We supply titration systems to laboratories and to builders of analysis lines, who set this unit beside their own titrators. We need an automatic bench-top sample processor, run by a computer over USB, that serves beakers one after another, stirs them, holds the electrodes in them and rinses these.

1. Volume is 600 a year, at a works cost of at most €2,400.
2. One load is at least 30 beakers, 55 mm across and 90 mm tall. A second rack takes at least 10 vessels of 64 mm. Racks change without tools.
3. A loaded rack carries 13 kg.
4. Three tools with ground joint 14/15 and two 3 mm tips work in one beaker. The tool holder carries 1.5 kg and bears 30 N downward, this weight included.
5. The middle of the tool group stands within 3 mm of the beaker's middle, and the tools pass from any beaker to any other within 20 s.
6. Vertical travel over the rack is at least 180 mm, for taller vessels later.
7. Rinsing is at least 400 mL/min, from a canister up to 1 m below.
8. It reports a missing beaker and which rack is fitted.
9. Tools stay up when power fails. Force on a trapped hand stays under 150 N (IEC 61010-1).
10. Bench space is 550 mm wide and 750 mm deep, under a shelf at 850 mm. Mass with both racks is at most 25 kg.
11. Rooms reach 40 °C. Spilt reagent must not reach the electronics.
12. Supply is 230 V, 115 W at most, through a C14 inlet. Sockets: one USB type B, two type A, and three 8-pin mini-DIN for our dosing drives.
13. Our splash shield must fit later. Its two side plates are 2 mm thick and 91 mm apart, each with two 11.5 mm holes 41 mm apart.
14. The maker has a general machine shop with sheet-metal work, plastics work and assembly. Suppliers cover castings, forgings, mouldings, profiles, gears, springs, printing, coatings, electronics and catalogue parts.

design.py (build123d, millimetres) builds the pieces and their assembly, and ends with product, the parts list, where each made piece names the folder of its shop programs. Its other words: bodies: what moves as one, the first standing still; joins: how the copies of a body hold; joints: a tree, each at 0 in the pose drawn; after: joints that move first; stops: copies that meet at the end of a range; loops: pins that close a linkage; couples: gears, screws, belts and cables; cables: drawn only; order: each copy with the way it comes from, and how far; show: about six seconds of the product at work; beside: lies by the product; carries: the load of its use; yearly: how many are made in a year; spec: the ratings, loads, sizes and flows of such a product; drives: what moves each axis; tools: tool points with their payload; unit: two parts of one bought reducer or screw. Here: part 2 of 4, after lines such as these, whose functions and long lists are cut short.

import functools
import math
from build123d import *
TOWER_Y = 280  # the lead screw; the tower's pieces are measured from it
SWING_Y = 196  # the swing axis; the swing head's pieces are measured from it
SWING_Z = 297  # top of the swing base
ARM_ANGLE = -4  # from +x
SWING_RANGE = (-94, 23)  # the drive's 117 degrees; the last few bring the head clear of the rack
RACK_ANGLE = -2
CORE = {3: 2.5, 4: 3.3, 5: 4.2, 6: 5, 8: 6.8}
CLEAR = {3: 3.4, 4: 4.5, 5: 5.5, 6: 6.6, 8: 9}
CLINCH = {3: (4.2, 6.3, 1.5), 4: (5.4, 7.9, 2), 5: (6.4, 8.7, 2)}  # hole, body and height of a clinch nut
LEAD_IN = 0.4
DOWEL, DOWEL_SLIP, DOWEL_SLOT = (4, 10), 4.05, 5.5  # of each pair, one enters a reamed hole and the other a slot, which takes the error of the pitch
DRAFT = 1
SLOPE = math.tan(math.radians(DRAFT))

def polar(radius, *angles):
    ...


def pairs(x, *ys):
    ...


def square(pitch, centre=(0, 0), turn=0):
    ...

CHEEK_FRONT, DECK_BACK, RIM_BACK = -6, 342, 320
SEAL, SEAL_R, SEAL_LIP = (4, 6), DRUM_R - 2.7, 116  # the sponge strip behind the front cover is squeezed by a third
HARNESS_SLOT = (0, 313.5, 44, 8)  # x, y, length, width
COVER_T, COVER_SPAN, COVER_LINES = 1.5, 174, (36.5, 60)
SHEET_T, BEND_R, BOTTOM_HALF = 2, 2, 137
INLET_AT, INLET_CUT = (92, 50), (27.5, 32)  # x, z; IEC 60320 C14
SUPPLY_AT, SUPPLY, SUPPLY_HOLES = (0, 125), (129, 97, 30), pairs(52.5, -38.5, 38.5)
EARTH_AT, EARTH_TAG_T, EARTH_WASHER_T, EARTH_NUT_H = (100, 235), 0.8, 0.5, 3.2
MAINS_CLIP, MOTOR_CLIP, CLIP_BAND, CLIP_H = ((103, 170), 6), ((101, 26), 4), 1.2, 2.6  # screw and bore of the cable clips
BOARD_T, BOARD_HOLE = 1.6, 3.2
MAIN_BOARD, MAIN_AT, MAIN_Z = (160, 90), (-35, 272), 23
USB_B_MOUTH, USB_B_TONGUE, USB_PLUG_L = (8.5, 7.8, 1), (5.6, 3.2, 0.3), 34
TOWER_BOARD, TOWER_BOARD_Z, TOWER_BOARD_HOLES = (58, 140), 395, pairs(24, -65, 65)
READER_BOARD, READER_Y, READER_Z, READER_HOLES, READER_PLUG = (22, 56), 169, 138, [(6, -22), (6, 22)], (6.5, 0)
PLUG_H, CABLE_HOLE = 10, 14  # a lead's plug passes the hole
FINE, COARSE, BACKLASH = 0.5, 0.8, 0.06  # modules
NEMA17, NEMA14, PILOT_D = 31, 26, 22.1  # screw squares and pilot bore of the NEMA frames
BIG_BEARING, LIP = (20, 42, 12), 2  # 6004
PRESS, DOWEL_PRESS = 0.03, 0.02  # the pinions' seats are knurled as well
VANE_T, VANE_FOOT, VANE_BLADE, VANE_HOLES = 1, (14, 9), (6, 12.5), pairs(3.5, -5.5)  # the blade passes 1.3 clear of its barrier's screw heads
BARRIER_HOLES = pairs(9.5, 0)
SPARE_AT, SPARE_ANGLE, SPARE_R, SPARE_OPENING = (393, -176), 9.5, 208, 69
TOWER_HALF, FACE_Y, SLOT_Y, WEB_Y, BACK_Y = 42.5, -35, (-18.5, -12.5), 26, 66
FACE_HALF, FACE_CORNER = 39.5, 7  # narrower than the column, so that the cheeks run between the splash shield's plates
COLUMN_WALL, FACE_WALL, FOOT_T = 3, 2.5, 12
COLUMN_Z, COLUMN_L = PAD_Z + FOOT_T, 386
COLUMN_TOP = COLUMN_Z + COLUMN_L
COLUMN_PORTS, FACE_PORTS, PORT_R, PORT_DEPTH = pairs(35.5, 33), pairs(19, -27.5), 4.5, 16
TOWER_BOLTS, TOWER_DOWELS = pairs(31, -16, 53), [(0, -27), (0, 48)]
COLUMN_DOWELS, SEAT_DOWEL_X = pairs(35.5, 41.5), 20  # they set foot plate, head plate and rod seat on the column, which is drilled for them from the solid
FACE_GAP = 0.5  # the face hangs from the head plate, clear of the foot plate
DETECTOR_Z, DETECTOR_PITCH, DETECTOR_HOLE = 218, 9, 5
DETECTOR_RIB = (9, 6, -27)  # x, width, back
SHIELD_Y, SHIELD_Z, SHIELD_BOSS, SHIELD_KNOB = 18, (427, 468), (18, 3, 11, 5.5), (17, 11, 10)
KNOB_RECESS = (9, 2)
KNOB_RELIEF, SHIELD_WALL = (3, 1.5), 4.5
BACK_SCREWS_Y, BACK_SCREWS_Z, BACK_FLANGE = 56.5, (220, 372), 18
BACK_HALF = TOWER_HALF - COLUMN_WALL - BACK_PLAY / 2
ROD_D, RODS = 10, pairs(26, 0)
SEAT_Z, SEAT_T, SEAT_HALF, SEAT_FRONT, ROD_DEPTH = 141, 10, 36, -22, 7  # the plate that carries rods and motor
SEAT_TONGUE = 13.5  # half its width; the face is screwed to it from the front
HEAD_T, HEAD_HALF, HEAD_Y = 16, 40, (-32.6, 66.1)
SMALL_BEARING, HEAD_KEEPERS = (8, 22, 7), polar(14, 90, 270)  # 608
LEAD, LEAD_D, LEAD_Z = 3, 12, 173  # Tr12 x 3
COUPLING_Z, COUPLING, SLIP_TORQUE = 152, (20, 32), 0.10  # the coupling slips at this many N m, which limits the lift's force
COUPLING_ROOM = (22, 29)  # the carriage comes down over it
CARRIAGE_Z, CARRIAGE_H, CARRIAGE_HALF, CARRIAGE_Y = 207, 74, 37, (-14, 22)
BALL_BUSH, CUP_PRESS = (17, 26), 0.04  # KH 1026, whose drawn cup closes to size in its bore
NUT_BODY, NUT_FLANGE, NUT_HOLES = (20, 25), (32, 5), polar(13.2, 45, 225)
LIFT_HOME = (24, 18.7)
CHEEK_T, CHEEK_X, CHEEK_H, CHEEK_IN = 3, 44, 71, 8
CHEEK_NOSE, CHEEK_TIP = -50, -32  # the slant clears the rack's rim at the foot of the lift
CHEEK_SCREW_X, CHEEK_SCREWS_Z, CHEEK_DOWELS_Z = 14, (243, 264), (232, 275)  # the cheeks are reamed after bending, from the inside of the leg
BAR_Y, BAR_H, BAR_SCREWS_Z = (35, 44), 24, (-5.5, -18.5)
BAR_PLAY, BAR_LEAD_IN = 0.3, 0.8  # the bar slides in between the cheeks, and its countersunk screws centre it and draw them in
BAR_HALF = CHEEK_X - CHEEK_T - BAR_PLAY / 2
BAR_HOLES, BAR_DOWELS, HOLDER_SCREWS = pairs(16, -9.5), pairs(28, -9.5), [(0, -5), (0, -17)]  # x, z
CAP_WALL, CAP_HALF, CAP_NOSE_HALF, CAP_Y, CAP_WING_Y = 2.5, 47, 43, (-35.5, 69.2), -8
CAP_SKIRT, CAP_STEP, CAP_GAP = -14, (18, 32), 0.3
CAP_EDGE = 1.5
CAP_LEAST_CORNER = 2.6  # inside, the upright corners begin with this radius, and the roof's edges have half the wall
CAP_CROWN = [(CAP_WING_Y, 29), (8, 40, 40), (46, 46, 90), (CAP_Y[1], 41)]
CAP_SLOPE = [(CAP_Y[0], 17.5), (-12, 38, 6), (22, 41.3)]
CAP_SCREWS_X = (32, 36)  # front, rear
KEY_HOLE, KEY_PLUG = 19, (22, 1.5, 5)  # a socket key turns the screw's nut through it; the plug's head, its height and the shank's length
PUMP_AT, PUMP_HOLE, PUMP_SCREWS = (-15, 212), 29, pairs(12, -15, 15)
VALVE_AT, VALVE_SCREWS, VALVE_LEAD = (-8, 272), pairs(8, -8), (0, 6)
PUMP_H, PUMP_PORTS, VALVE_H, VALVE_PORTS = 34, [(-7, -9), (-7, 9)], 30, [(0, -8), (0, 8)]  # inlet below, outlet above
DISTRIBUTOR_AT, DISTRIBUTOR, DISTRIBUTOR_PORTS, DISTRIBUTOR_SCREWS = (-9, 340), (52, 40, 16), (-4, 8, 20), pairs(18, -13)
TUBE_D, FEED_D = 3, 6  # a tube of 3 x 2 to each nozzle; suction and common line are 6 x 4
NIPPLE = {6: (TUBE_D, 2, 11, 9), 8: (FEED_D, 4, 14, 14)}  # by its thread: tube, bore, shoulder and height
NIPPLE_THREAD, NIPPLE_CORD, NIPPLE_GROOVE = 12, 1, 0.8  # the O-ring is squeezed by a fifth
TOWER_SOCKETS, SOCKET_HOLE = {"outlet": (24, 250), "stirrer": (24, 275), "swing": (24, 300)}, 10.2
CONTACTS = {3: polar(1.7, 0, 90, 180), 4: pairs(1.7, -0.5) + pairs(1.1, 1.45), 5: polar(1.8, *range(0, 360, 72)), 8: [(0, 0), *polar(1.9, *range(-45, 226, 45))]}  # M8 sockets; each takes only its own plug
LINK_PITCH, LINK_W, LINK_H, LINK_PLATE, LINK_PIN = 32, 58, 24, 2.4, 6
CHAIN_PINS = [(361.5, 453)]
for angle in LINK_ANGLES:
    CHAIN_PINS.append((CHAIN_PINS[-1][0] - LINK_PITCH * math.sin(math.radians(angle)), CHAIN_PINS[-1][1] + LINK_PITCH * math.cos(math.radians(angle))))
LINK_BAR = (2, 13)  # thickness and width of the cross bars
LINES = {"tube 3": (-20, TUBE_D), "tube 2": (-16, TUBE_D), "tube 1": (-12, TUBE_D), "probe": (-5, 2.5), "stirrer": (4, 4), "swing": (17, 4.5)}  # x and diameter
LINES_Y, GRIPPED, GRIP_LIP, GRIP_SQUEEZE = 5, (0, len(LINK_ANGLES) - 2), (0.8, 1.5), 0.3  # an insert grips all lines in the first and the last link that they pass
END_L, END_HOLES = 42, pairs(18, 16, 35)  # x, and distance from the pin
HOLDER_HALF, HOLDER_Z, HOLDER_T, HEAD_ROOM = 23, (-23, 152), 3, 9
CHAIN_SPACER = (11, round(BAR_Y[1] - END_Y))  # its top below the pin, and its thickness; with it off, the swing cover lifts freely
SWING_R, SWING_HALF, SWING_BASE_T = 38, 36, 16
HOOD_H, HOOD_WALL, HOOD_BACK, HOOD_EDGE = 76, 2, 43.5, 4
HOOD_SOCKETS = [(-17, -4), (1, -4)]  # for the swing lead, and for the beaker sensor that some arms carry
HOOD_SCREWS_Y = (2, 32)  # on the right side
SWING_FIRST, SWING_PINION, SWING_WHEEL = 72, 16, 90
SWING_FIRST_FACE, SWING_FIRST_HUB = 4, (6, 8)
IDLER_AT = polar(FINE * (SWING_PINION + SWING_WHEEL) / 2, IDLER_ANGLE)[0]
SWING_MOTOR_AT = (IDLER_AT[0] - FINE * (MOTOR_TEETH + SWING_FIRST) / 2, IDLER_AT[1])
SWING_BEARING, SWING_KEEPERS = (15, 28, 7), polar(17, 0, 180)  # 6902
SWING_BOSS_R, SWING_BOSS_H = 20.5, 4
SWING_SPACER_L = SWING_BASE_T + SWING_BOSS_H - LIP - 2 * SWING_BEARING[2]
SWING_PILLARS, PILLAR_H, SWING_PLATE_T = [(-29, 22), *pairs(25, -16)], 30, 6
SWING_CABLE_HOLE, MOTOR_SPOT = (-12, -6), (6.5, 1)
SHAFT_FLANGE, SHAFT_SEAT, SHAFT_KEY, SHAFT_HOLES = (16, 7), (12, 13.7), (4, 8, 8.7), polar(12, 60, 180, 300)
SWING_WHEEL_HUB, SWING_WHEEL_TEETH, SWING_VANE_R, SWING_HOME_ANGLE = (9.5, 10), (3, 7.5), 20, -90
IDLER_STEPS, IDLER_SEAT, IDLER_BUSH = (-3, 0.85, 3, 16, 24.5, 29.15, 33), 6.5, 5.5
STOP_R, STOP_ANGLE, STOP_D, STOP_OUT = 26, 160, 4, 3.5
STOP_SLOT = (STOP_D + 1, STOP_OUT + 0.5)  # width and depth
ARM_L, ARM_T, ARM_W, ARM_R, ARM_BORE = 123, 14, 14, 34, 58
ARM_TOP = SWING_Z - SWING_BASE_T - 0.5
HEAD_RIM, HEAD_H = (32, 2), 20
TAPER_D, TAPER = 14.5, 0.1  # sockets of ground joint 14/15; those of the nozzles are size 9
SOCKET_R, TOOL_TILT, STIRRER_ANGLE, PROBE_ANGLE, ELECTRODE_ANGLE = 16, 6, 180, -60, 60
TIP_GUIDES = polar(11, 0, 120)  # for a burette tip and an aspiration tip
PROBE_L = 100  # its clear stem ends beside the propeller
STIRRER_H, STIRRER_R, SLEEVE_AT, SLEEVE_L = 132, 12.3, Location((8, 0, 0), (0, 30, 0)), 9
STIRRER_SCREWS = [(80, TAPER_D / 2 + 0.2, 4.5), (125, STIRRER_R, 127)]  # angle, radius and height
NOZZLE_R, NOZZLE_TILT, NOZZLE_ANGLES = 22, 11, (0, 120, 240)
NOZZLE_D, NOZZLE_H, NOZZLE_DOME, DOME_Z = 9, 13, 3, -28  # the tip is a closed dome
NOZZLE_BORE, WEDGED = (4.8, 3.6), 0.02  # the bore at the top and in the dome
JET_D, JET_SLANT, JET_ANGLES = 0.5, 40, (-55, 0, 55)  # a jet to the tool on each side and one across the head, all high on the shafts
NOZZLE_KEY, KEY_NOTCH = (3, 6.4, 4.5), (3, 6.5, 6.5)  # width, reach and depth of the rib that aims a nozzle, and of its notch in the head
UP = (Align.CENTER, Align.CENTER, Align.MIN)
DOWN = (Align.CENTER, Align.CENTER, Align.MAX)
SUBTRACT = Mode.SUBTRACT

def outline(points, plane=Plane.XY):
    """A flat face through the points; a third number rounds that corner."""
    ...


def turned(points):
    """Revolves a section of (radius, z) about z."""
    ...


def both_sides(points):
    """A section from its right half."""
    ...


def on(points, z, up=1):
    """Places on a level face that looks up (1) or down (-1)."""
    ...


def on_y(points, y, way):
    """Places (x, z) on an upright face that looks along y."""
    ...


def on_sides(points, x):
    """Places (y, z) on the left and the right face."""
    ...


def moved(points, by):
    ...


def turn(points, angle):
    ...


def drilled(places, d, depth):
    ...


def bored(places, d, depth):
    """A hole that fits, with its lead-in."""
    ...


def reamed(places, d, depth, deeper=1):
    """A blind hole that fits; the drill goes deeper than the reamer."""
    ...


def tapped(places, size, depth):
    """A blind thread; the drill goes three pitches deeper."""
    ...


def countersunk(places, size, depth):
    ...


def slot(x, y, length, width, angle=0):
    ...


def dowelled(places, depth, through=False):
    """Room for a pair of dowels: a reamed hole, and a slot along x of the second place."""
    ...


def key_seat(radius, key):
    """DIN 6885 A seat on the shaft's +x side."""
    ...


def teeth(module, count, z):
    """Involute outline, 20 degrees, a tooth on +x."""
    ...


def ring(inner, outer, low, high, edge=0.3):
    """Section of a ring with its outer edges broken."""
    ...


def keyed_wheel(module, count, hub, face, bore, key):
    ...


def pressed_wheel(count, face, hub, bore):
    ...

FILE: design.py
def face_section():
    inside, (x, y), (rib, width, back) = FACE_Y + FACE_WALL, FACE_PORTS[1], DETECTOR_RIB
    half = [(FACE_HALF, FACE_Y, FACE_CORNER), (FACE_HALF, SLOT_Y[0], 0.5), (FACE_HALF - FACE_WALL, SLOT_Y[0], 0.5), (FACE_HALF - FACE_WALL, inside, FACE_CORNER - FACE_WALL),
            (x + 4, inside, 1), (x + 4, y + 4, 3.5), (x - 4, y + 4, 3.5), (x - 4, inside, 1), (rib + width / 2, inside, 1), (rib + width / 2, back, 0.5), (rib - width / 2, back, 0.5), (rib - width / 2, inside, 1)]
    return outline(both_sides(half)) - [Face(Wire.make_circle(CORE[4] / 2, Plane((*p, 0)))) for p in FACE_PORTS]


def face_holes():
    level = DETECTOR_Z - COLUMN_Z
    return {"eyes": on_y([(0, level + k * DETECTOR_PITCH) for k in (-1, 0, 1)], FACE_Y, -1), "screws": on_y(pairs(DETECTOR_RIB[0], level), DETECTOR_RIB[2], 1),
            "seat": on_y(pairs(DETECTOR_RIB[0], SEAT_Z + SEAT_T / 2 - COLUMN_Z), FACE_Y, -1)}


def make_tower_face():
    with BuildPart() as face:
        extrude(face_section().moved(Pos(Z=FACE_GAP)), COLUMN_L - FACE_GAP, dir=(0, 0, 1))
        drilled(on(FACE_PORTS, COLUMN_L), 4, PORT_DEPTH)
        drilled(face_holes()["seat"], CLEAR[3], DETECTOR_RIB[2] - FACE_Y)
        drilled(face_holes()["eyes"], DETECTOR_HOLE, FACE_WALL)
        tapped(face_holes()["screws"], 3, 5)
    return face.part


def fixed_end_holes():
    return [(x, CHAIN_PINS[0][1] - along) for x, along in END_HOLES]


def back_holes():
    """Diameter and (x, z) of the holes in the tower's back."""
    return [(PUMP_HOLE, [PUMP_AT]), (SOCKET_HOLE, list(TOWER_SOCKETS.values())), (6, moved([VALVE_LEAD], VALVE_AT)), (CLINCH[4][0], fixed_end_holes()),
            (CLEAR[3], moved(PUMP_SCREWS, PUMP_AT) + moved(VALVE_SCREWS, VALVE_AT) + moved(DISTRIBUTOR_SCREWS, DISTRIBUTOR_AT))]


def make_tower_back():
    inner, front = BACK_HALF - SHEET_T, BACK_Y - BACK_FLANGE
    with BuildPart() as back:
        extrude(outline(both_sides([(BACK_HALF, BACK_Y, BEND_R + SHEET_T), (BACK_HALF, front), (inner, front), (inner, BACK_Y - SHEET_T, BEND_R)])), COLUMN_L - 0.5)
        for d, points in back_holes():
            drilled(on_y(moved(points, (0, -COLUMN_Z)), BACK_Y, 1), d, SHEET_T)
        drilled(on_sides([(BACK_SCREWS_Y, z - COLUMN_Z) for z in BACK_SCREWS_Z], BACK_HALF), CLINCH[3][0], SHEET_T)
    return back.part


def foot_slot():
    return slot(*HARNESS_SLOT).moved(Pos(Y=-TOWER_Y))


def make_foot_plate():
    with BuildPart() as plate:
        extrude(outline(both_sides([(TOWER_HALF, FACE_Y, FACE_CORNER), (TOWER_HALF, BACK_Y, 2)])), FOOT_T)
        extrude(foot_slot(), FOOT_T, mode=SUBTRACT)
        drilled(on(TOWER_BOLTS, FOOT_T), 6, FOOT_T)
        bored(on(TOWER_DOWELS, 0, -1), 5.05, FOOT_T)
        drilled(on(COLUMN_PORTS, 0, -1), CLEAR[5], FOOT_T)
        drilled(on(COLUMN_PORTS, 0, -1), 9.5, 5.5)
        dowelled(on(COLUMN_DOWELS, FOOT_T), DOWEL[1] / 2 + 0.5)
    return plate.part


def seat_holes():
    return {"web": on_y([(x, SEAT_T / 2) for x, _ in RODS], WEB_Y, 1), "dowel": on_y(pairs(SEAT_DOWEL_X, SEAT_T / 2), WEB_Y, 1), "face": on_y(pairs(DETECTOR_RIB[0], SEAT_T / 2), DETECTOR_RIB[2], -1)}


def make_rod_seat():
    with BuildPart() as seat:
        extrude(outline(both_sides([(SEAT_TONGUE, DETECTOR_RIB[2], 2), (SEAT_TONGUE + 3, SEAT_FRONT, 7), (SEAT_HALF, SEAT_FRONT, 5), (SEAT_HALF, WEB_Y, 2)])), SEAT_T)
        bored(on([(0, 0)], SEAT_T), PILOT_D, SEAT_T)
        bored(on(RODS, SEAT_T), ROD_D - PRESS, ROD_DEPTH)
        drilled(on(square(NEMA17), SEAT_T), CLEAR[3], SEAT_T)
        tapped(seat_holes()["web"], 4, 11)
        tapped(seat_holes()["face"], 3, 9.5)
        reamed(seat_holes()["dowel"], DOWEL[0] - DOWEL_PRESS, DOWEL[1] - COLUMN_WALL)
    return seat.part


def cap_screw_places(front, rear):
    return on_y(pairs(CAP_SCREWS_X[0], HEAD_T / 2), front, -1) + on_y(pairs(CAP_SCREWS_X[1], HEAD_T / 2), rear, 1)


def make_head_plate():
    with BuildPart() as plate:
        extrude(outline(both_sides([(HEAD_HALF, HEAD_Y[0], 5), (HEAD_HALF, HEAD_Y[1], 2)])), HEAD_T)
        bored(on([(0, 0)], HEAD_T), SMALL_BEARING[1], HEAD_T - LIP)
        drilled(on([(0, 0)], HEAD_T), SMALL_BEARING[1] - 3, HEAD_T)
        bored(on(RODS, 0, -1), ROD_D + 0.02, ROD_DEPTH)
        drilled(on(COLUMN_PORTS, HEAD_T), CLEAR[5], HEAD_T)
        dowelled(on(COLUMN_DOWELS, 0, -1), DOWEL[1] / 2 + 0.5)
        drilled(on(FACE_PORTS, HEAD_T), CLEAR[4], HEAD_T)
        drilled(on(FACE_PORTS, HEAD_T), 7.5, 4.5)
        tapped(on(HEAD_KEEPERS, HEAD_T) + on(moved(BARRIER_HOLES, LIFT_HOME), 0, -1), 3, 7)
        tapped(cap_screw_places(*HEAD_Y), 3, 7)
    return plate.part


def carriage_holes(levels):
    return on_y(pairs(CHEEK_SCREW_X, *(z - CARRIAGE_Z for z in levels)), CARRIAGE_Y[0], -1)


def make_carriage():
    with BuildPart() as carriage:
        extrude(outline(both_sides([(CARRIAGE_HALF, CARRIAGE_Y[0], 2), (CARRIAGE_HALF, CARRIAGE_Y[1], 2)])), CARRIAGE_H)
        drilled(on([(0, 0)], CARRIAGE_H), NUT_BODY[0] + 0.2, CARRIAGE_H)
        bored(on(RODS, CARRIAGE_H) + on(RODS, 0, -1), BALL_BUSH[0], CARRIAGE_H)
        tapped(on(NUT_HOLES + moved(VANE_HOLES, LIFT_HOME), CARRIAGE_H), 3, 8)
        drilled(on([(0, 0)], 0, -1), *COUPLING_ROOM)
        tapped(carriage_holes(CHEEK_SCREWS_Z), 4, 10)
        reamed(carriage_holes(CHEEK_DOWELS_Z), DOWEL[0] - DOWEL_PRESS, DOWEL[1] - CHEEK_T)
    return carriage.part


def cheek_outline():
    """y and z, from the tower's axis and the top of the swing base."""
    return [(CARRIAGE_Y[0], -CHEEK_H), (CARRIAGE_Y[0], 0), (CHEEK_NOSE, 0, 1), (CHEEK_NOSE, -BAR_H, 5), (CHEEK_TIP, -CHEEK_H, 2)]


def cheek_screws():
    return [(SWING_Y - TOWER_Y + sum(BAR_Y) / 2, z) for z in BAR_SCREWS_Z]


def cheek_dowels(side):
    return [place * Rot(Z=90) for place in on_y([(side * CHEEK_SCREW_X, z - SWING_Z) for z in CHEEK_DOWELS_Z[::-1]], CARRIAGE_Y[0], 1)]


def make_right_cheek():
    back, inner = CARRIAGE_Y[0], CHEEK_X - CHEEK_T
    with BuildPart() as cheek:
        extrude(outline([(CHEEK_IN, back), (CHEEK_X, back, 2 * CHEEK_T), (CHEEK_X, CHEEK_NOSE), (inner, CHEEK_NOSE), (inner, back - CHEEK_T, CHEEK_T), (CHEEK_IN, back - CHEEK_T)]), -CHEEK_H)
        extrude(outline(cheek_outline(), Plane.YZ), CHEEK_X, mode=Mode.INTERSECT)
        drilled(on_y([(CHEEK_SCREW_X, z - SWING_Z) for z in CHEEK_SCREWS_Z], back, 1), CLEAR[4], CHEEK_T)
        dowelled(cheek_dowels(1), CHEEK_T, through=True)
        countersunk(on_sides(cheek_screws(), CHEEK_X)[2:], 3, CHEEK_T)
    return cheek.part


def make_left_cheek():
    return mirror(make_right_cheek(), Plane.YZ)


@functools.cache
def cap_body(wall):
    """The cap's outside, or with its wall the room inside; both run on below the lower edge."""
    low, bodies = CAP_SKIRT - 5 - wall, []
    for half, front, back, corner, level, roof in ((CAP_HALF, CAP_WING_Y, CAP_Y[1], 3, CAP_SKIRT, CAP_CROWN), (CAP_NOSE_HALF, CAP_Y[0], CAP_SLOPE[-1][0], 6, 0, CAP_SLOPE)):
        grow = (level - low) * SLOPE - wall
        radius = max(corner + grow + 1, CAP_LEAST_CORNER)
        with BuildPart() as body:
            extrude(outline(both_sides([(half + grow, front - grow, radius), (half + grow, back + grow, radius)]), Plane.XY.offset(low)), 80, taper=DRAFT)
            run_on = lambda a, b: (a[0] + (a[0] - b[0]) / 2, a[1] + (a[1] - b[1]) / 2)
            first, last = run_on(roof[0], roof[1]), run_on(roof[-1], roof[-2])
            side = outline([(first[0], low - 10), first, *roof[1:-1], last, (last[0], low - 10)], Plane.YZ)
            extrude(Face(side.outer_wire().offset_2d(-wall, Kind.INTERSECTION)) if wall else side, CAP_HALF + 5, both=True, mode=Mode.INTERSECT)
            at_side = lambda e: e.bounding_box().size.X < 8 and abs(e.center().X) > half - wall - 8
            fillet([e for e in body.edges() if e.bounding_box().min.Z > 5 and (at_side(e) or not front + wall + 2 < e.center().Y < back - wall - 2)], wall / 2 or CAP_EDGE)
        bodies.append(body.part)
    return bodies[0] + bodies[1]


def below_cap(reach=100):
    """All that lies under the cap's stepped lower edge, which is the mould's parting."""
    with BuildPart() as below:
        extrude(outline([(-reach, CAP_GAP), (CAP_STEP[0], CAP_GAP), (CAP_STEP[1], CAP_SKIRT), (reach, CAP_SKIRT), (reach, -reach / 2), (-reach, -reach / 2)], Plane.YZ), reach, both=True)
    return below.part


def cap_holes():
    return cap_screw_places(CAP_Y[0] + HEAD_T / 2 * SLOPE, CAP_Y[1] - (HEAD_T / 2 - CAP_SKIRT) * SLOPE)


def key_hole_place():
    """On the cap's roof, square to it, over the lead screw."""
    (y, z, _), (back, high) = CAP_SLOPE[1:]
    rise = (high - z) / (back - y)
    return Plane((0, 0, z - y * rise), (1, 0, 0), (0, -rise, 1)).location


def make_tower_cap():
    with BuildPart() as cap:
        add(cap_body(0))
        add([cap_body(CAP_WALL), below_cap()], mode=SUBTRACT)
        countersunk([place * Pos(Z=0.05) for place in cap_holes()], 3, CAP_WALL + 1)
        drilled([key_hole_place() * Pos(Z=1)], KEY_HOLE, CAP_WALL + 2)
    return cap.part


def make_shield_boss():
    flange, thick, neck, height = SHIELD_BOSS
    with BuildPart() as boss:
        turned([(2.1, 0), (flange / 2, 0), (flange / 2, thick - 0.5), (flange / 2 - 0.5, thick), (neck / 2, thick), (neck / 2, height), (2.1, height)])
    return boss.part


def make_shield_knob():
    (d, height, stud), neck, relief = SHIELD_KNOB, KNOB_RELIEF[0] / 2, KNOB_RELIEF[1]
    with BuildPart() as knob:
        turned([(0, -stud), (neck, -stud), (2, 0.5 - stud), (2, -relief), (neck, -relief), (neck, 0), *ring(0, d / 2, 0, height, 0.8)[1:]])  # the grip is knurled
        drilled(on([(0, 0)], height), *KNOB_RECESS)
    return knob.part


def distributor_ports():
    """The inlet at the side, then the three outlets on top."""
    width, height, thick = DISTRIBUTOR
    return on_sides([(0, thick / 2)], width / 2)[:1] + on_y([(x, thick / 2) for x in DISTRIBUTOR_PORTS], height / 2, 1)


def make_distributor():
    width, height, thick = DISTRIBUTOR
    with BuildPart() as block:
        with BuildSketch():
            RectangleRounded(width, height, 2)
        extrude(amount=thick)
        drilled(distributor_ports()[:1], 4, width / 2 + DISTRIBUTOR_PORTS[-1] + 2)
        drilled(distributor_ports()[1:], 2.5, height / 2)
        tapped(distributor_ports()[:1], 8, NIPPLE_THREAD + 2)
        tapped(distributor_ports()[1:], 6, NIPPLE_THREAD + 1.5)
        tapped(on(DISTRIBUTOR_SCREWS, 0, -1), 3, 8)
    return block.part


# ---- Swing head
def bar_holes():
    return on_sides([(sum(BAR_Y) / 2, z) for z in BAR_SCREWS_Z], BAR_HALF)


def make_cross_bar():
    with BuildPart() as bar:
        extrude(outline(both_sides([(BAR_HALF, -BAR_H), (BAR_HALF, 0)]), Plane.XZ.offset(-BAR_Y[1])), BAR_Y[1] - BAR_Y[0])
        chamfer(bar.edges().group_by(Axis.Y)[-1], BAR_LEAD_IN)
        dowelled(on_y(BAR_DOWELS, BAR_Y[0], -1), BAR_Y[1] - BAR_Y[0], through=True)
        drilled(on_y(BAR_HOLES, BAR_Y[1], 1), CLEAR[4], BAR_Y[1] - BAR_Y[0])
        drilled(on_y(HOLDER_SCREWS, BAR_Y[1], 1), 3, BAR_Y[1] - BAR_Y[0])
        tapped(bar_holes(), 3, 9)
    return bar.part


def holder_holes():
    return [(x, CHAIN_PINS[-1][1] - along - SWING_Z) for x, along in END_HOLES]


def make_chain_holder():
    t, back = HOLDER_T, BAR_Y[1] + HOLDER_T
    with BuildPart() as holder:
        extrude(outline(both_sides([(HOLDER_HALF, z, 2) for z in HOLDER_Z]), Plane.XZ.offset(-back)), t)
        drilled(on_y(BAR_HOLES, back, 1), HEAD_ROOM, t)  # the heads of the swing base's screws lie in these
        countersunk(on_y(HOLDER_SCREWS, back, 1), 3, t)
        drilled(on_y(holder_holes(), back, 1), 4, t)
    return holder.part


def chain_spacer_holes():
    return on([(x, -along) for x, along in END_HOLES], CHAIN_SPACER[1])


def make_chain_spacer():
    top, thick = CHAIN_SPACER
    with BuildPart() as spacer:
        extrude(outline(both_sides([(HOLDER_HALF, -END_L, 2), (HOLDER_HALF, -top, 2)])), thick)
        drilled(chain_spacer_holes(), CLEAR[4], thick)
    return spacer.part


def swing_plan(inset, back, corner):
    """A circle about the swing axis between two flats, square toward the tower."""
    with BuildSketch() as plan:
        Circle(SWING_R - inset)
        Rectangle(2 * SWING_R, SWING_R + 10, align=(Align.CENTER, Align.MIN))
        with Locations((0, back)):
            Rectangle(2 * (SWING_HALF - inset), 3 * SWING_R, align=(Align.CENTER, Align.MAX), mode=Mode.INTERSECT)
        fillet([v for v in plan.vertices() if -20 < v.Y < -5], 12 - inset)
        fillet([v for v in plan.vertices() if v.Y > back - 1], corner)
    return plan.sketch.face()


def make_swing_base():
    with BuildPart() as base:
        extrude(swing_plan(0, BAR_Y[0], 1), SWING_BASE_T, dir=(0, 0, -1))
        Cylinder(SWING_BOSS_R, SWING_BOSS_H, align=UP)
        bored(on([(0, 0)], SWING_BOSS_H), SWING_BEARING[1], SWING_BOSS_H + SWING_BASE_T - LIP)
        drilled(on([(0, 0)], 0), SWING_BEARING[1] - 4, SWING_BASE_T)
        reamed(on([IDLER_AT], 0), IDLER_BUSH, 4.5)
        reamed(on(polar(STOP_R, STOP_ANGLE), -SWING_BASE_T, -1), STOP_D - DOWEL_PRESS, 12 - STOP_OUT)
        tapped(on(SWING_KEEPERS, SWING_BOSS_H) + on(SWING_PILLARS, 0), 3, 7)
        tapped(on_y(BAR_HOLES, BAR_Y[0], 1), 4, 11)
        reamed(on_y(BAR_DOWELS, BAR_Y[0], 1), DOWEL[0] - DOWEL_PRESS, DOWEL[1] / 2)
    return base.part


def make_swing_inner_spacer():
    with BuildPart() as spacer:
        turned(ring(SWING_BEARING[0] / 2 + 0.1, 9.3, 0, SWING_SPACER_L))
    return spacer.part


def make_swing_outer_spacer():
    with BuildPart() as spacer:
        turned(ring(12, SWING_BEARING[1] / 2 - 0.05, 0, SWING_SPACER_L))
    return spacer.part


HOOD_INSIDE = HOOD_WALL + (PILLAR_H + SWING_PLATE_T) * SLOPE + 0.02  # the swing plate meets the cover at the back and on the right


def hood_screw_places(x, z):
    return on_sides([(y, z) for y in HOOD_SCREWS_Y], x)[len(HOOD_SCREWS_Y):]


def swing_plate_holes():
    return hood_screw_places(SWING_HALF - HOOD_INSIDE, SWING_PLATE_T / 2)


def swing_barrier_holes():
    return turn(moved(BARRIER_HOLES, (0, SWING_VANE_R)), SWING_HOME_ANGLE - 90)


def make_swing_plate():
    t = SWING_PLATE_T
    with BuildPart() as plate:
        extrude(swing_plan(HOOD_WALL + 1, HOOD_BACK - HOOD_INSIDE, 2.5).moved(Pos(HOOD_WALL + 1 - HOOD_INSIDE)), t, dir=(0, 0, 1))
        bored(on([SWING_MOTOR_AT], t), PILOT_D, t)
        bored(on([IDLER_AT], 0, -1), IDLER_BUSH, t)
        drilled(on(SWING_PILLARS + square(NEMA14, SWING_MOTOR_AT), t), CLEAR[3], t)
        drilled(on(square(NEMA14, SWING_MOTOR_AT), 0, -1), *MOTOR_SPOT)
        drilled(on(swing_barrier_holes(), t), 3, t)
        drilled(on([SWING_CABLE_HOLE], t), CABLE_HOLE, t)
        tapped(swing_plate_holes(), 3, 7)
    return plate.part


def hood_body(wall):
    """The swing cover's outside, or with its wall the room inside."""
    with BuildPart() as body:
        extrude(swing_plan(wall, HOOD_BACK - wall, 5 - wall), HOOD_H - wall, dir=(0, 0, 1), taper=DRAFT)
        fillet(body.edges().group_by(Axis.Z)[-1], HOOD_EDGE - 0.5 - wall)
    return body.part


def hood_holes():
    level = PILLAR_H + SWING_PLATE_T / 2
    return hood_screw_places(SWING_HALF - (level - 2.9) * SLOPE, level)


def make_swing_cover():
    with BuildPart() as cover:
        add(hood_body(0))
        add(hood_body(HOOD_WALL), mode=SUBTRACT)
        drilled(on(HOOD_SOCKETS, HOOD_H), SOCKET_HOLE, HOOD_WALL)
        drilled(hood_holes(), CLEAR[3], HOOD_WALL + 1)
    return cover.part


def make_swing_shaft():
    top, shoulder, c = ARM_TOP - SWING_Z, SWING_BOSS_H - 0.3, LEAD_IN
    flange, low, r, seat, end = SHAFT_FLANGE[0] - 0.02, top - SHAFT_FLANGE[1], SWING_BEARING[0] / 2, SHAFT_SEAT[0] / 2 - 0.01, SHAFT_SEAT[1]
    with BuildPart() as shaft:
        turned([(0, low), (flange - c, low), (flange, low + c), (flange, top), (9.2, top), (9.2, LIP - SWING_BASE_T), (r, LIP - SWING_BASE_T), (r, shoulder - c), (r - c, shoulder), (seat, shoulder),
                (seat, end - c), (seat - c, end), (0, end)])
        key_seat(SHAFT_SEAT[0] / 2, SHAFT_KEY)
        drilled(on(SHAFT_HOLES, top), 4, SHAFT_FLANGE[1])
        tapped(on([(0, 0)], end), 4, 9)
    return shaft.part


SWING_VANE_TURN = SWING_HOME_ANGLE - SWING_RANGE[1] - ARM_ANGLE - 90  # the vane is in its barrier at the outer end of the swing


def swing_vane_holes():
    return turn(moved(VANE_HOLES, (0, SWING_VANE_R)), SWING_VANE_TURN)


def make_swing_wheel():
    with BuildPart() as wheel:
        add(keyed_wheel(FINE, SWING_WHEEL, SWING_WHEEL_HUB, SWING_WHEEL_TEETH, SHAFT_SEAT[0], SHAFT_KEY[0]))
        drilled(on(swing_vane_holes(), SWING_WHEEL_TEETH[1]), 3, SWING_WHEEL_TEETH[1])
    return wheel.part


def make_swing_first_wheel():
    return pressed_wheel(SWING_FIRST, SWING_FIRST_FACE, SWING_FIRST_HUB, IDLER_SEAT)

def make_swing_pinion():
    (low, collar, first, last, seat_end, shoulder, high), seat, journal = IDLER_STEPS, (IDLER_SEAT + PRESS) / 2, 1.98
    with BuildPart() as pinion:
        turned([(0, low), (journal - 0.3, low), (journal, low + 0.3), (journal, collar), (3, collar), (3, first), (seat, first), (seat, seat_end), (3, seat_end + 1), (3, shoulder),
                (journal, shoulder), (journal, high - 0.3), (journal - 0.3, high), (0, high)])
        extrude(teeth(FINE, SWING_PINION, first), last - first, dir=(0, 0, 1))
    return pinion.part


def stop_slot():
    first, last = (STOP_ANGLE - ARM_ANGLE - end for end in SWING_RANGE[::-1])
    with BuildSketch() as shape:
        SlotArc(CenterArc((0, 0), STOP_R, first, last - first, mode=Mode.PRIVATE), STOP_SLOT[0])
    return shape.sketch.face()


def arm_lock_place():
    return on_y([(ARM_L, -ARM_T / 2)], ARM_R, 1)


def make_arm():
    with BuildPart() as arm:
        with BuildSketch() as plan:
            with Locations((0, 0), (ARM_L, 0)):
                Circle(ARM_R)
            Rectangle(ARM_L, ARM_W, align=(Align.MIN, Align.CENTER))
            fillet([v for v in plan.vertices() if abs(abs(v.Y) - ARM_W / 2) < 0.01], 6)
        extrude(amount=-ARM_T)
        bored(on([(0, 0)], 0), 2 * SHAFT_FLANGE[0], SHAFT_FLANGE[1])
        bored(on([(ARM_L, 0)], 0), ARM_BORE, ARM_T)
        extrude(stop_slot(), STOP_SLOT[1], dir=(0, 0, -1), mode=SUBTRACT)
        countersunk(on(SHAFT_HOLES, -ARM_T, -1), 4, ARM_T)
        drilled(arm_lock_place(), 3, ARM_R - ARM_BORE / 2 + 1)
    return arm.part


def head_socket(radius, angle, tilt):
    """A socket that leans toward the middle of the head."""
    return Rot(Z=angle) * Location((radius, 0, HEAD_RIM[1]), (0, tilt, 0))


def head_sockets():
    """Mouth and place: stirrer, probe, electrode, then the nozzles."""
    tools = ((STIRRER_ANGLE, TOOL_TILT), (PROBE_ANGLE, TOOL_TILT), (ELECTRODE_ANGLE, 0))
    return [(TAPER_D, head_socket(SOCKET_R, *tool)) for tool in tools] + [(NOZZLE_D, head_socket(NOZZLE_R, angle, NOZZLE_TILT)) for angle in NOZZLE_ANGLES]


def key_outline(width, reach, z):
    """It points from a nozzle's axis to the middle of the head."""
    return slot(width - reach, 0, 2 * width, width).moved(Pos(Z=z))


def key_notch(socket):
    return key_outline(*KEY_NOTCH[:2], 0).moved(socket)


def make_titration_head():
    (rim, top), r = HEAD_RIM, ARM_BORE / 2 - 0.05
    with BuildPart() as head:
        turned([(0, top - HEAD_H), (r - 1, top - HEAD_H), (r, top - HEAD_H + 1), (r, 0), (rim, 0), (rim, top - 0.5), (rim - 0.5, top), (0, top)])
        for d, place in head_sockets():
            with Locations(place * Pos(Z=2)):
                Cone(d / 2 - TAPER * (HEAD_H + 2) / 2, d / 2 + TAPER, HEAD_H + 4, align=DOWN, mode=SUBTRACT)
            if d == NOZZLE_D:
                extrude(key_notch(place), KEY_NOTCH[2], dir=-place.z_axis.direction, mode=SUBTRACT)
        drilled(on(TIP_GUIDES, top), TUBE_D, HEAD_H)
    return head.part


def domed(*side):
    """A round body that runs along these points (radius, z) from the nozzle's top down to its dome."""
    r = side[-1][0]
    with BuildPart() as body:
        with BuildSketch(Plane.XZ):
            with BuildLine():
                Polyline((0, DOME_Z - r), (0, NOZZLE_H), *side)
                CenterArc((0, DOME_Z), r, 0, -90)
            make_face()
        revolve(axis=Axis.Z)
    return body.part


def nozzle_bore():
    return domed((NOZZLE_BORE[0] / 2, NOZZLE_H), (NOZZLE_BORE[1] / 2, DOME_Z))


def nozzle_body():
    """The moulding's outside; it and its rib draw toward the tip."""
    outside = domed(*[(NOZZLE_D / 2 + WEDGED + TAPER * z / 2, z) for z in (NOZZLE_H, -12)], (NOZZLE_DOME, DOME_Z))
    with BuildPart() as body:
        add(outside)
        extrude(key_outline(*NOZZLE_KEY[:2], NOZZLE_H), NOZZLE_H + NOZZLE_KEY[2], dir=(0, 0, -1), taper=0.5)
    return body.part


def jet_places():
    return [Pos(Z=DOME_Z) * Rot(Z=180 + angle) * Rot(Y=180 - JET_SLANT) * Pos(Z=NOZZLE_DOME) for angle in JET_ANGLES]


def make_nozzle():
    with BuildPart() as nozzle:
        add(nozzle_body())
        add(nozzle_bore(), mode=SUBTRACT)
        tapped(on([(0, 0)], NOZZLE_H), 6, NIPPLE_THREAD + 1.5)
        drilled(jet_places(), JET_D, NOZZLE_DOME - 1)
    return nozzle.part


# ---- Bought parts, to their catalogue sizes
SCREW_KINDS = {"cap": "ISO4762", "button": "ISO7380", "sunk": "ISO10642", "set": "ISO4026"}
SCREW_HEADS = {"cap": {3: (5.5, 3, 2.5), 4: (7, 4, 3), 5: (8.5, 5, 4), 6: (10, 6, 5), 8: (13, 8, 6)}, "button": {3: (5.7, 1.65, 2), 4: (7.6, 2.2, 2.5), 5: (9.5, 2.75, 3), 6: (10.5, 3.3, 4)},
               "sunk": {3: (6.72, 1.86, 2), 4: (8.96, 2.48, 2.5)}, "set": {3: (3, 0, 1.5), 4: (4, 0, 2)}}  # diameter, height, key


def hexagon(across, z):
    return outline(polar(across / math.sqrt(3), *range(0, 360, 60)), Plane.XY.offset(z))


@functools.cache
def make_screw(kind, size, length):
    d, k, key = SCREW_HEADS[kind][size]
    r, tip = size / 2, 0.12 * size
    head = {"cap": [(r, 0), (d / 2, 0), (d / 2, 0.9 * k), (0.45 * d, k), (0, k)], "button": [(r, 0), (d / 2, 0), (d / 2, 0.15 * k), (0.42 * d, 0.55 * k), (0.22 * d, k), (0, k)],
            "sunk": [(r, -k), (d / 2, 0), (0, 0)], "set": [(r, 0), (0, 0)]}[kind]
    with BuildPart() as screw:
        turned([(0, -length), (r - tip, -length), (r, tip - length), *head])
        extrude(hexagon(key, head[-1][1]), -0.35 * size, mode=SUBTRACT)
    return screw.part


def make_round(section):
    """Washers, dowels, bushes, rods and other plain round parts."""
    with BuildPart() as part:
        turned(section)
    return part.part


def make_washer(bore, outside, thick):
    return make_round([(bore / 2, 0), (outside / 2, 0), (outside / 2, thick), (bore / 2, thick)])


def make_dowel(d, length):
    return make_round(ring(0, d / 2, 0, length, d / 10))


def make_clinch_nut(size):
    shank, body, height = CLINCH[size]
    return make_round([(size / 2, -0.9), (shank / 2, -0.9), (shank / 2, 0), (body / 2, 0), (body / 2, height), (size / 2, height)])


def make_stud():
    return make_round([(0, 0), (2, 0), (2, 11.5), (1.5, 12), (0, 12)])


def make_bush(bore, outside, length, flange, thick):
    low = thick - length
    return make_round([(bore / 2 + 0.02, low), (outside / 2 - 0.3, low), (outside / 2, low + 0.5), (outside / 2, 0), (flange / 2, 0), (flange / 2, thick), (bore / 2 + 0.02, thick)])


def make_key_plug():
    (head, thick, length), r = KEY_PLUG, KEY_HOLE / 2 + 0.04
    return make_round([(0, -length), (r - 0.5, -length), (r, 0.5 - length), (r, 0), (head / 2, 0), (head / 2, thick), (0, thick)])


def make_nut(size, across, height):
    with BuildPart() as nut:
        extrude(hexagon(across, 0), height)
        drilled(on([(0, 0)], height), size, height)
    return nut.part


def make_insert_nut(size, across, height, top):
    """Nut with a nylon insert, ISO 10511."""
    with BuildPart() as nut:
        extrude(hexagon(across, 0), height)
        with Locations((0, 0, height)):
            Cone(0.47 * across, 0.4 * across, top - height, align=UP)
        drilled(on([(0, 0)], top), size, top)
    return nut.part


def clip_cable(d):
    """The cable's axis in a clip, as x and z from its screw."""
    return -d / 2 - 8, d / 2 + CLIP_BAND


def make_cable_clip(d):
    """Nylon P-clip; the cable's axis stands over x = 0."""
    t, (x, z) = CLIP_BAND, clip_cable(d)
    loop, bend, leg, end = z - t / 2, 1 + t / 2, CLIP_H - t / 2, 5 - x
    fall = math.degrees(math.asin((z - leg - bend) / (loop + bend)))
    knee = (loop + bend) * math.cos(math.radians(fall))
    with BuildPart() as clip:
        with BuildLine(Plane.XZ) as path:
            Line((end, t / 2), (0, t / 2))
            CenterArc((0, z), loop, -90, -270 - fall)
            CenterArc((knee, leg + bend), bend, 180 - fall, 90 + fall)
            Line((knee, leg), (end, leg))
        with BuildSketch(Plane((end, 0, t / 2), (0, 1, 0), (-1, 0, 0))):
            Rectangle(10, t)
        sweep(path=path.line)
        drilled(on([(-x, 0)], CLIP_H), 4.4, CLIP_H)
        fillet(clip.edges().filter_by(Axis.Z).group_by(Axis.X)[-1], 4)
    return clip.part


def make_lock_nut():
    """KM 4, M20 x 1."""
    with BuildPart() as nut:
        turned([(10, 0), (13, 0), (16, 1.5), (16, 6), (10, 6)])
        with PolarLocations(16, 4):
            Box(4, 4, 6, align=UP, mode=SUBTRACT)
    return nut.part


def make_standoff(length, across=5.5):
    with BuildPart() as standoff:
        extrude(hexagon(across, 0), length)
        Cylinder(1.5, 6, align=DOWN)
        drilled(on([(0, 0)], length), 3, min(6, length - 1))
    return standoff.part


def make_bearing(size, shoulder):
    """Inner and outer ring; the seals lie 0.3 under the faces."""
    (bore, outside, width), r = size, shoulder / 2
    rim = (r + outside / 2) / 2
    return make_round([(bore / 2 + 0.3, 0), (r, 0), (r, width), (bore / 2 + 0.3, width), (bore / 2, width - 0.3), (bore / 2, 0.3)]), make_round(
        [(r + 0.04, 0.3), (rim, 0.3), *ring(rim, outside / 2, 0, width), (rim, width - 0.3), (r + 0.04, width - 0.3)])


def make_key(width, length):
    with BuildPart() as key:
        extrude(slot(0, 0, length, width, 90).moved(Plane.YZ.location), width, dir=(1, 0, 0))
    return key.part


def make_stepper(side, length, pitch, deep):
    with BuildPart() as motor:
        Box(side, side, length, align=DOWN)
        chamfer(motor.edges().filter_by(Axis.Z), 4.5)
        for z in (-8, 9 - length):  # seams of the end caps
            with Locations((0, 0, z)):
                Box(side + 1, side + 1, 0.4, mode=SUBTRACT)
                Box(side - 9, side - 9, 0.4)
        Cylinder(11, 2, align=UP)
        with Locations((0, -side / 2, 5.5 - length)):
            Box(12, 8, 6)  # keyed socket with its plug
        drilled(on([(0, 0)], 2), 5.1, 9)
        drilled(on(square(pitch), 0), 3, deep)
    return motor.part


def make_stepper_shaft(length):
    with BuildPart() as shaft:
        turned(ring(0, 2.5, -6.8, length))
        with Locations((2, 0, length)):
            Box(1, 5, 15, align=(Align.MIN, Align.CENTER, Align.MAX), mode=SUBTRACT)
    return shaft.part


def make_barrier():
    """Forked light barrier with a slot of 5."""
    with BuildPart() as barrier:
        extrude(slot(0, 0, 25, 7), 3)
        Box(7, 13, 13, align=UP)
        with Locations((0, 0, 4)):
            Box(7, 5, 9, align=UP, mode=SUBTRACT)
        drilled(on(BARRIER_HOLES, 3), BOARD_HOLE, 3)
    return barrier.part


def make_detector():
    depth = DETECTOR_RIB[2] - FACE_Y
    with BuildPart() as detector:
        Box(26, 30, 2, align=UP)
        Box(10, 30, depth - FACE_WALL - 0.2, align=DOWN)
        with Locations(*[(0, k * DETECTOR_PITCH) for k in (-1, 0, 1)]):
            Cylinder(DETECTOR_HOLE / 2 - 0.1, depth - 0.5, align=DOWN)
        drilled(on(pairs(DETECTOR_RIB[0], 0), 2), BOARD_HOLE, 2)
    return detector.part


LEAD_SHOULDER = COLUMN_TOP + LIP - LEAD_Z
LEAD_END = LEAD_SHOULDER + 2 * SMALL_BEARING[2] + 11


def make_lead_screw():
    r = LEAD_D / 2
    with BuildPart() as screw:
        turned([(0, 0), (3.6, 0), (4, 0.4), (4, 12), (r - 1, 12), (r, 13), (r, LEAD_SHOULDER), (4, LEAD_SHOULDER), (4, LEAD_END - 0.6), (3.4, LEAD_END), (0, LEAD_END)])
        with Locations((0, -4, 0)):
            Box(8, 1, 11, align=UP, mode=SUBTRACT)
    return screw.part


def make_lead_nut():
    with BuildPart() as nut:
        Cylinder(NUT_BODY[0] / 2, NUT_BODY[1], align=DOWN)
        Cylinder(NUT_FLANGE[0] / 2, NUT_FLANGE[1], align=UP)
        drilled(on([(0, 0)], NUT_FLANGE[1]), LEAD_D + 0.1, NUT_BODY[1] + NUT_FLANGE[1])
        drilled(on(NUT_HOLES, NUT_FLANGE[1]), BOARD_HOLE, NUT_FLANGE[1])
    return nut.part


def coupling_screws(radius):
    return on_y([(0, 4), (0, COUPLING[1] - 4)], -radius, -1)


def make_coupling():
    r, length, floor = COUPLING[0] / 2, COUPLING[1], LEAD_Z - COUPLING_Z - 1
    seams = [p for z in (8, 12, 19, 23) for p in ((r, z), (r - 2.5, z), (r - 2.5, z + 0.6), (r, z + 0.6))]
    with BuildPart() as coupling:
        turned([(2.5, 0), (r, 0), *seams, (r, length), (4, length), (4, floor), (2.5, floor)])
        drilled(coupling_screws(r), 4, r)
    return coupling.part


def make_foot(d, height, seat, size):
    bore, recess = size / 2 + 0.2, 1.2 * size
    return make_round([(bore, 0), (d / 2, 0), (d / 2 - height / 13, -height, height / 5), (recess, -height), (recess, -seat), (bore, -seat)])


def make_cover_seal():
    """It lies round the drum, and its ends meet the deck."""
    (thick, width), span = SEAL, COVER_SPAN + 0.6
    with BuildPart() as seal:
        section = outline([(SEAL_R - width * SLOPE, -width), (SEAL_R + thick, -width), (SEAL_R + thick, 0), (SEAL_R, 0)], Plane.XZ)
        revolve(section.rotate(Axis.Z, -90 - span / 2), Axis.Z, span)
    return seal.part


def make_ball_bush():
    """Drawn cup with a seal at each end."""
    (d, length), bore = BALL_BUSH, ROD_D / 2 + 0.02
    return make_round([(bore, 0.3), (bore + 1.5, 0.3), *ring(bore + 1.5, (d + CUP_PRESS) / 2, 0, length, 0.6), (bore + 1.5, length - 0.3), (bore, length - 0.3)])


SUPPLY_TERMINALS = [(SUPPLY[0] / 2 - 8.5, 9.5 * k - 40.8, 19.5) for k in range(7)]  # L, N, earth, two minus, two plus
STRIP_AT, STRIP = (SUPPLY_TERMINALS[3][0] - 1, SUPPLY_TERMINALS[3][1]), (15, 68, 17)


def make_supply():
    length, width, height = SUPPLY
    with BuildPart() as supply:
        with Locations((-8.5, 0)):
            Box(length - 17, width, height, align=UP)
        Box(length, width, 4, align=UP)
        with Locations(STRIP_AT):
            Box(*STRIP, align=UP)
        with Locations(*SUPPLY_TERMINALS):
            Cylinder(3.3, 2.5, align=DOWN)
        with Locations((-8.5, 0, height)):
            with GridLocations(8, 10, 12, 1):
                Box(3, width - 20, 2, mode=SUBTRACT)
        drilled(on(SUPPLY_HOLES, 0, -1), 3, 3.5)
    return supply.part


def make_terminal_cover():
    """It clips over the supply's strip; the wires leave through a notch each."""
    (width, length, top), wall, low, roof = STRIP, 1, 10, 23.5
    with BuildPart() as cover:
        with Locations((wall / 2, 0, low)):
            Box(width + wall, length + 2 * wall, roof - low, align=UP)
        Box(width, length, roof - wall, align=UP, mode=SUBTRACT)
        with Locations(*[(width / 2, y - STRIP_AT[1]) for _, y, _ in SUPPLY_TERMINALS]):
            Box(4 * wall, 3.5, top + 4, align=UP, mode=SUBTRACT)
    return cover.part


INLET_TABS = [(-7, 3), (7, 3), (0, 7)]  # L, N, earth


def make_inlet():
    width, height = INLET_CUT
    with BuildPart() as inlet:
        with BuildSketch():
            RectangleRounded(31, 36, 2)
        extrude(amount=3)
        with BuildSketch():
            RectangleRounded(width - 0.4, height - 0.4, 2.3)
        extrude(amount=-24)
        extrude(outline(both_sides([(12.3, -3.3), (12.3, 8.3), (7.3, 13.3)]), Plane.XY.offset(3)), -16.5, mode=SUBTRACT)
        with Locations(*on(INLET_TABS, -14)):
            Box(2, 4, 15.5, align=UP)
        with Locations(*on(INLET_TABS, -24)):
            Box(0.8, 6.3, 16)
        for side in (-1, 1):
            extrude(outline([(side * (width / 2 - 0.5), -SHEET_T - 0.1), (side * (width / 2 + 0.7), -SHEET_T - 0.1), (side * (width / 2 - 0.5), -SHEET_T - 7)], Plane.XZ), 4, both=True)
        with Locations((0, -10.2, 3)):
            Box(24, 8, 2, mode=SUBTRACT)  # fuse drawer
    return inlet.part


def make_mains_connector():
    with BuildPart() as connector:
        extrude(outline(both_sides([(12.3, -3.3), (12.3, 8.3), (7.3, 13.3)]), Plane.XY.offset(-13.5)), 45)
        with Locations((0, 5, 31.5)):
            Cone(7.5, 4.5, 23.5, align=UP)
        with Locations(*on(INLET_TABS, -13.5)):
            Box(1.94, 4, 16, align=UP, mode=SUBTRACT)  # the contacts grip the pins
    return connector.part


def make_board_socket(size, mouth, tongue):
    """A socket that lies on a board with its mouth toward +y at y = 0."""
    with BuildPart() as socket:
        Box(*size, align=(Align.CENTER, Align.MAX, Align.MIN))
        with BuildSketch(Plane.XZ):
            with Locations((0, size[2] / 2)):
                RectangleRounded(*mouth)
                RectangleRounded(*tongue, mode=SUBTRACT)
        extrude(amount=8.5, mode=SUBTRACT)
    return socket.part


def make_controller_plug():
    """USB type B; its socket's mouth is at z = 0."""
    with BuildPart() as plug:
        with BuildSketch(Plane.XY.offset(-8.5)):
            RectangleRounded(*USB_B_MOUTH)
            RectangleRounded(USB_B_TONGUE[0], USB_B_TONGUE[1] - 0.06, USB_B_TONGUE[2], mode=SUBTRACT)  # the contacts grip the tongue
        extrude(amount=12)
        with BuildSketch(Plane.XY.offset(3.5)):
            RectangleRounded(12, 11, 2.5)
        extrude(amount=20)
        with Locations((0, 0, 23.5)):
            Cone(4, 3, USB_PLUG_L - 23.5, align=UP)
    return plug.part


def make_plug(length, width=5.8):
    """A keyed board header with its plug in it."""
    with BuildPart() as plug:
        Box(length, width, 7, align=UP)
        Box(length - 1.6, width - 1.7, PLUG_H, align=UP)
        with Locations((0, 1 - width / 2, 7)):
            Box(3, 2, 1.5, align=UP)
    return plug.part


def make_panel_socket(poles):
    with BuildPart() as socket:
        turned([(0, -12), (5, -12), (5, 0), (6.5, 0), (6.5, 2.6), (5.5, 3), (5.5, 7), (4, 7), (4, 0), (0, 0)])
        drilled(on(CONTACTS[poles], 0), 1 if poles < 8 else 0.6, 4)
    return socket.part


def make_cable_plug():
    return make_round([(0, 0), (4, 0), (4, 7), (5.5, 7), (5.5, 14), (4.8, 14.5), (4.8, 22), (3.4, 30), (0, 30)])


def make_nipple(size):
    """Push-in nipple, whose collet grips the tube; its O-ring lies in a groove under the shoulder."""
    tube, bore, shoulder, height = NIPPLE[size]
    r, inner = size / 2, (size + 1) / 2
    outer = inner + 1.3 * NIPPLE_CORD
    return make_round([(bore / 2, -NIPPLE_THREAD), (r, -NIPPLE_THREAD), (r, 0), (inner, 0), (inner, NIPPLE_GROOVE), (outer, NIPPLE_GROOVE), (outer, 0), (shoulder / 2, 0), (shoulder / 2, height / 3),
                       (tube / 2 + 1.2, height), (tube / 2, height), (tube / 2, 1), (bore / 2, 1)])


def make_nipple_seal(size):
    with BuildPart() as seal:
        Torus((size + 1 + NIPPLE_CORD) / 2, NIPPLE_CORD / 2)
    return seal.part


def make_pump_drive():
    with BuildPart() as drive:
        with BuildSketch():
            RectangleRounded(50, 38, 2)
        extrude(amount=12)
        Cylinder(PUMP_HOLE / 2 - 0.5, 28, align=DOWN)
        drilled(on(PUMP_SCREWS, 0, -1), 3, 8)
    return drive.part


def make_pump_head():
    with BuildPart() as head:
        with BuildSketch(Plane.XY.offset(12)):
            with Locations((-7, 0)):
                RectangleRounded(34, 36, 5)
        extrude(amount=PUMP_H - 12)
        drilled(on(PUMP_PORTS, PUMP_H), 8, NIPPLE_THREAD + 2)
    return head.part


def make_valve():
    with BuildPart() as valve:
        with BuildSketch():
            RectangleRounded(24, 32, 2)
        extrude(amount=VALVE_H)
        drilled(on(VALVE_PORTS, VALVE_H), 8, NIPPLE_THREAD + 2)
        drilled(on(VALVE_SCREWS, 0, -1), 3, 8)
    return valve.part


def link_plates(outer):
    """Both side plates of one end of a link: the outer ones round the first pin, the inner ones with the next."""
    r, near, far = LINK_H / 2, *((0, LINK_PITCH) if outer else (LINK_PITCH, 0))
    with BuildPart() as plates:
        with BuildSketch(Plane.YZ.offset(LINK_W / 2 - (LINK_PLATE if outer else 2 * LINK_PLATE + 0.2))):
            with Locations((0, near)):
                Circle(r)
            with Locations((0, (5 * near + 3 * far) / 8)):
                Rectangle(LINK_H, 0.75 * LINK_PITCH)
            with Locations((0, far)):
                Circle(r + 0.4, mode=SUBTRACT)
            if outer:
                Circle(LINK_PIN / 2 + 0.05, mode=SUBTRACT)
                with Locations((0, LINK_PITCH / 2 - 3)):
                    SlotOverall(9, 3.5, rotation=90, mode=SUBTRACT)
        extrude(amount=LINK_PLATE)
        if not outer:
            with Locations(Plane.YZ.offset(LINK_W / 2 - LINK_PLATE - 0.2).location * Pos(0, near)):
                Cylinder(LINK_PIN / 2, LINK_PLATE - 0.5, align=UP)
        mirror(about=Plane.YZ)
    return plates.part


def make_chain_link():
    with BuildPart() as link:
        add([link_plates(True), link_plates(False)])
        with Locations(*[(0, side * (LINK_H - LINK_BAR[0]) / 2, LINK_PITCH / 2) for side in (-1, 1)]):
            Box(LINK_W - 2 * LINK_PLATE - 0.4, *LINK_BAR)
        with Locations((0, LINK_H / 2, LINK_PITCH / 2)):
            Box(LINK_W - 6 * LINK_PLATE, 1, LINK_BAR[1] / 3, mode=SUBTRACT)  # the outer bar is fluted
        with Locations(*[(side * (LINK_W / 2 - LINK_PLATE - 0.1), y, LINK_PITCH / 2) for side in (-1, 1) for y in (-7.5, 7.5)]):
            Box(2, 9, 6)
    return link.part


def make_chain_grip():
    """Rubber insert that snaps between a link's cross bars; each line is pressed through a slit into a hole that closes on it."""
    (bar, width), (lip, thick) = LINK_BAR, GRIP_LIP
    half, seat = LINK_H / 2 - bar, width / 2
    with BuildPart() as grip:
        side = [(half - 0.5, -seat - thick), (half + lip, -seat - 0.3), (half + lip, -seat), (half, -seat), (half, seat), (half + lip, seat), (half + lip, seat + 0.3), (half - 0.5, seat + thick)]
        extrude(outline(both_sides(side), Plane.YZ), LINK_W / 2 - 2 * LINK_PLATE - 0.4, both=True)
        for x, d in LINES.values():
            with Locations((x, LINES_Y)):
                Cylinder((d - GRIP_SQUEEZE) / 2, 2 * width, mode=SUBTRACT)
                Box(0.4, LINK_H, 2 * width, align=(Align.CENTER, Align.MIN, Align.CENTER), mode=SUBTRACT)
    return grip.part


def make_chain_end(moving):
    """End bracket; it runs down from its pin, and its foot lies toward the tower."""
    r = LINK_H / 2
    way, foot = (1, r) if moving else (-1, CHAIN_PINS[0][0] - TOWER_Y - BACK_Y)
    with BuildPart() as end:
        with BuildSketch(Plane.YZ.offset(LINK_W / 2 - (LINK_PLATE if moving else 2 * LINK_PLATE + 0.2))):
            Circle(r)
            add(outline([(-way * r, 0), (way * r, 0), (way * r, -END_L), (-way * 2, -END_L)]))
            if moving:
                Circle(LINK_PIN / 2 + 0.05, mode=SUBTRACT)
        extrude(amount=LINK_PLATE)
        if not moving:
            with Locations(Plane.YZ.offset(LINK_W / 2 - LINK_PLATE - 0.2).location):
                Cylinder(LINK_PIN / 2, LINK_PLATE - 0.5, align=UP)
        mirror(about=Plane.YZ)
        for half, start in ((LINK_W / 2 - 2 * LINK_PLATE - 0.5, 11), (LINK_W / 2 - LINK_PLATE, 13)):
            extrude(outline([(way * (r - 2), -start), (way * foot, -start), (way * foot, -END_L), (way * (r - 2), -END_L)], Plane.YZ), half, both=True)
        drilled(on_y([(x, -along) for x, along in END_HOLES], way * foot, way), CLEAR[4], foot - r + 2)
    return end.part


def stirrer_screw_places():
    return [Rot(Z=angle) * Location((radius, 0, z), (0, 90, 0)) for angle, radius, z in STIRRER_SCREWS]


def make_stirrer():
    """Rod stirrer; its taper 14/15 begins at z = 0."""
    r = TAPER_D / 2 + WEDGED
    with BuildPart() as stirrer:
        turned([(1.6, -23), (5.5, -23), (r - TAPER * 8, -16), (r, 0), (9, 82), (STIRRER_R, 90), (STIRRER_R, 109.8), (STIRRER_R - 0.4, 110), (STIRRER_R, 110.2), (STIRRER_R, STIRRER_H, 1),
                (0, STIRRER_H), (0, 10), (1.6, 10)])
        drilled(stirrer_screw_places(), 3, 4)
    return stirrer.part


def make_stirrer_screw():
    with BuildPart() as screw:
        turned(ring(0, 1.5, -3.2, -0.2))
        extrude(hexagon(1.5, -0.2), -1, mode=SUBTRACT)
    return screw.part


def make_stirrer_sleeve():
    with BuildPart() as sleeve:
        with Locations(SLEEVE_AT * Pos(Z=-2)):
            Cone(2.9, 2.3, SLEEVE_L + 2, align=UP)
        split(bisect_by=Plane.XY)
    return sleeve.part


def make_propeller():
    with BuildPart() as propeller:
        turned([(0, -108), (2, -108), (5, -23.5), (1.55, -23.5), (1.55, 9.8), (0, 9.8)])
        with Locations(*[Location((0, 0, -104), (0, 0, a)) * Location((3, 0, 0), (25, 0, 0)) for a in (0, 120, 240)]):
            Box(5.6, 1.5, 7)
    return propeller.part


def make_probe():
    r = TAPER_D / 2 + WEDGED
    return make_round([(0, -PROBE_L), (1.5, -PROBE_L, 1.4), (1.5, -16), (r - TAPER * 8, -16), (r + TAPER, 2), (0, 2)])


def make_probe_grip():
    return make_round([(0, 2), (2.8, 2), (2.8, 11), (1.8, 18), (0, 18)])


def make_ring_terminal():
    with BuildPart() as tag:
        Cylinder(4, EARTH_TAG_T, align=UP)
        Box(4, 10, EARTH_TAG_T, align=(Align.CENTER, Align.MIN, Align.MIN))
        with Locations((0, 13, 0)):
            Box(4, 8, 4, align=UP)  # the crimp
        drilled(on([(0, 0)], EARTH_TAG_T), 4.3, EARTH_TAG_T)
    return tag.part


# ---- Places
TOWER = Pos(0, TOWER_Y)
COLUMN = TOWER * Pos(Z=COLUMN_Z)
SWING = Pos(0, SWING_Y, SWING_Z)
SHAFT = SWING * Rot(Z=ARM_ANGLE)
ARM = Pos(0, SWING_Y, ARM_TOP) * Rot(Z=ARM_ANGLE)
HEAD = ARM * Pos(ARM_L)
STIRRER, PROBE, _, *NOZZLES = [HEAD * place for _, place in head_sockets()]
SWING_GEAR = SHAFT * Pos(Z=SWING_BOSS_H)
RACK = Rot(Z=RACK_ANGLE)
SPARE = Pos(*SPARE_AT) * Rot(Z=SPARE_ANGLE)
MAIN = Pos(*MAIN_AT, MAIN_Z)
READER = Pos(0, READER_Y, READER_Z)
TOWER_PCB = on_y([(0, TOWER_BOARD_Z)], TOWER_Y + WEB_Y + COLUMN_WALL + 6, 1)[0]
INLET = on_y([INLET_AT], RIM_BACK, 1)[0]
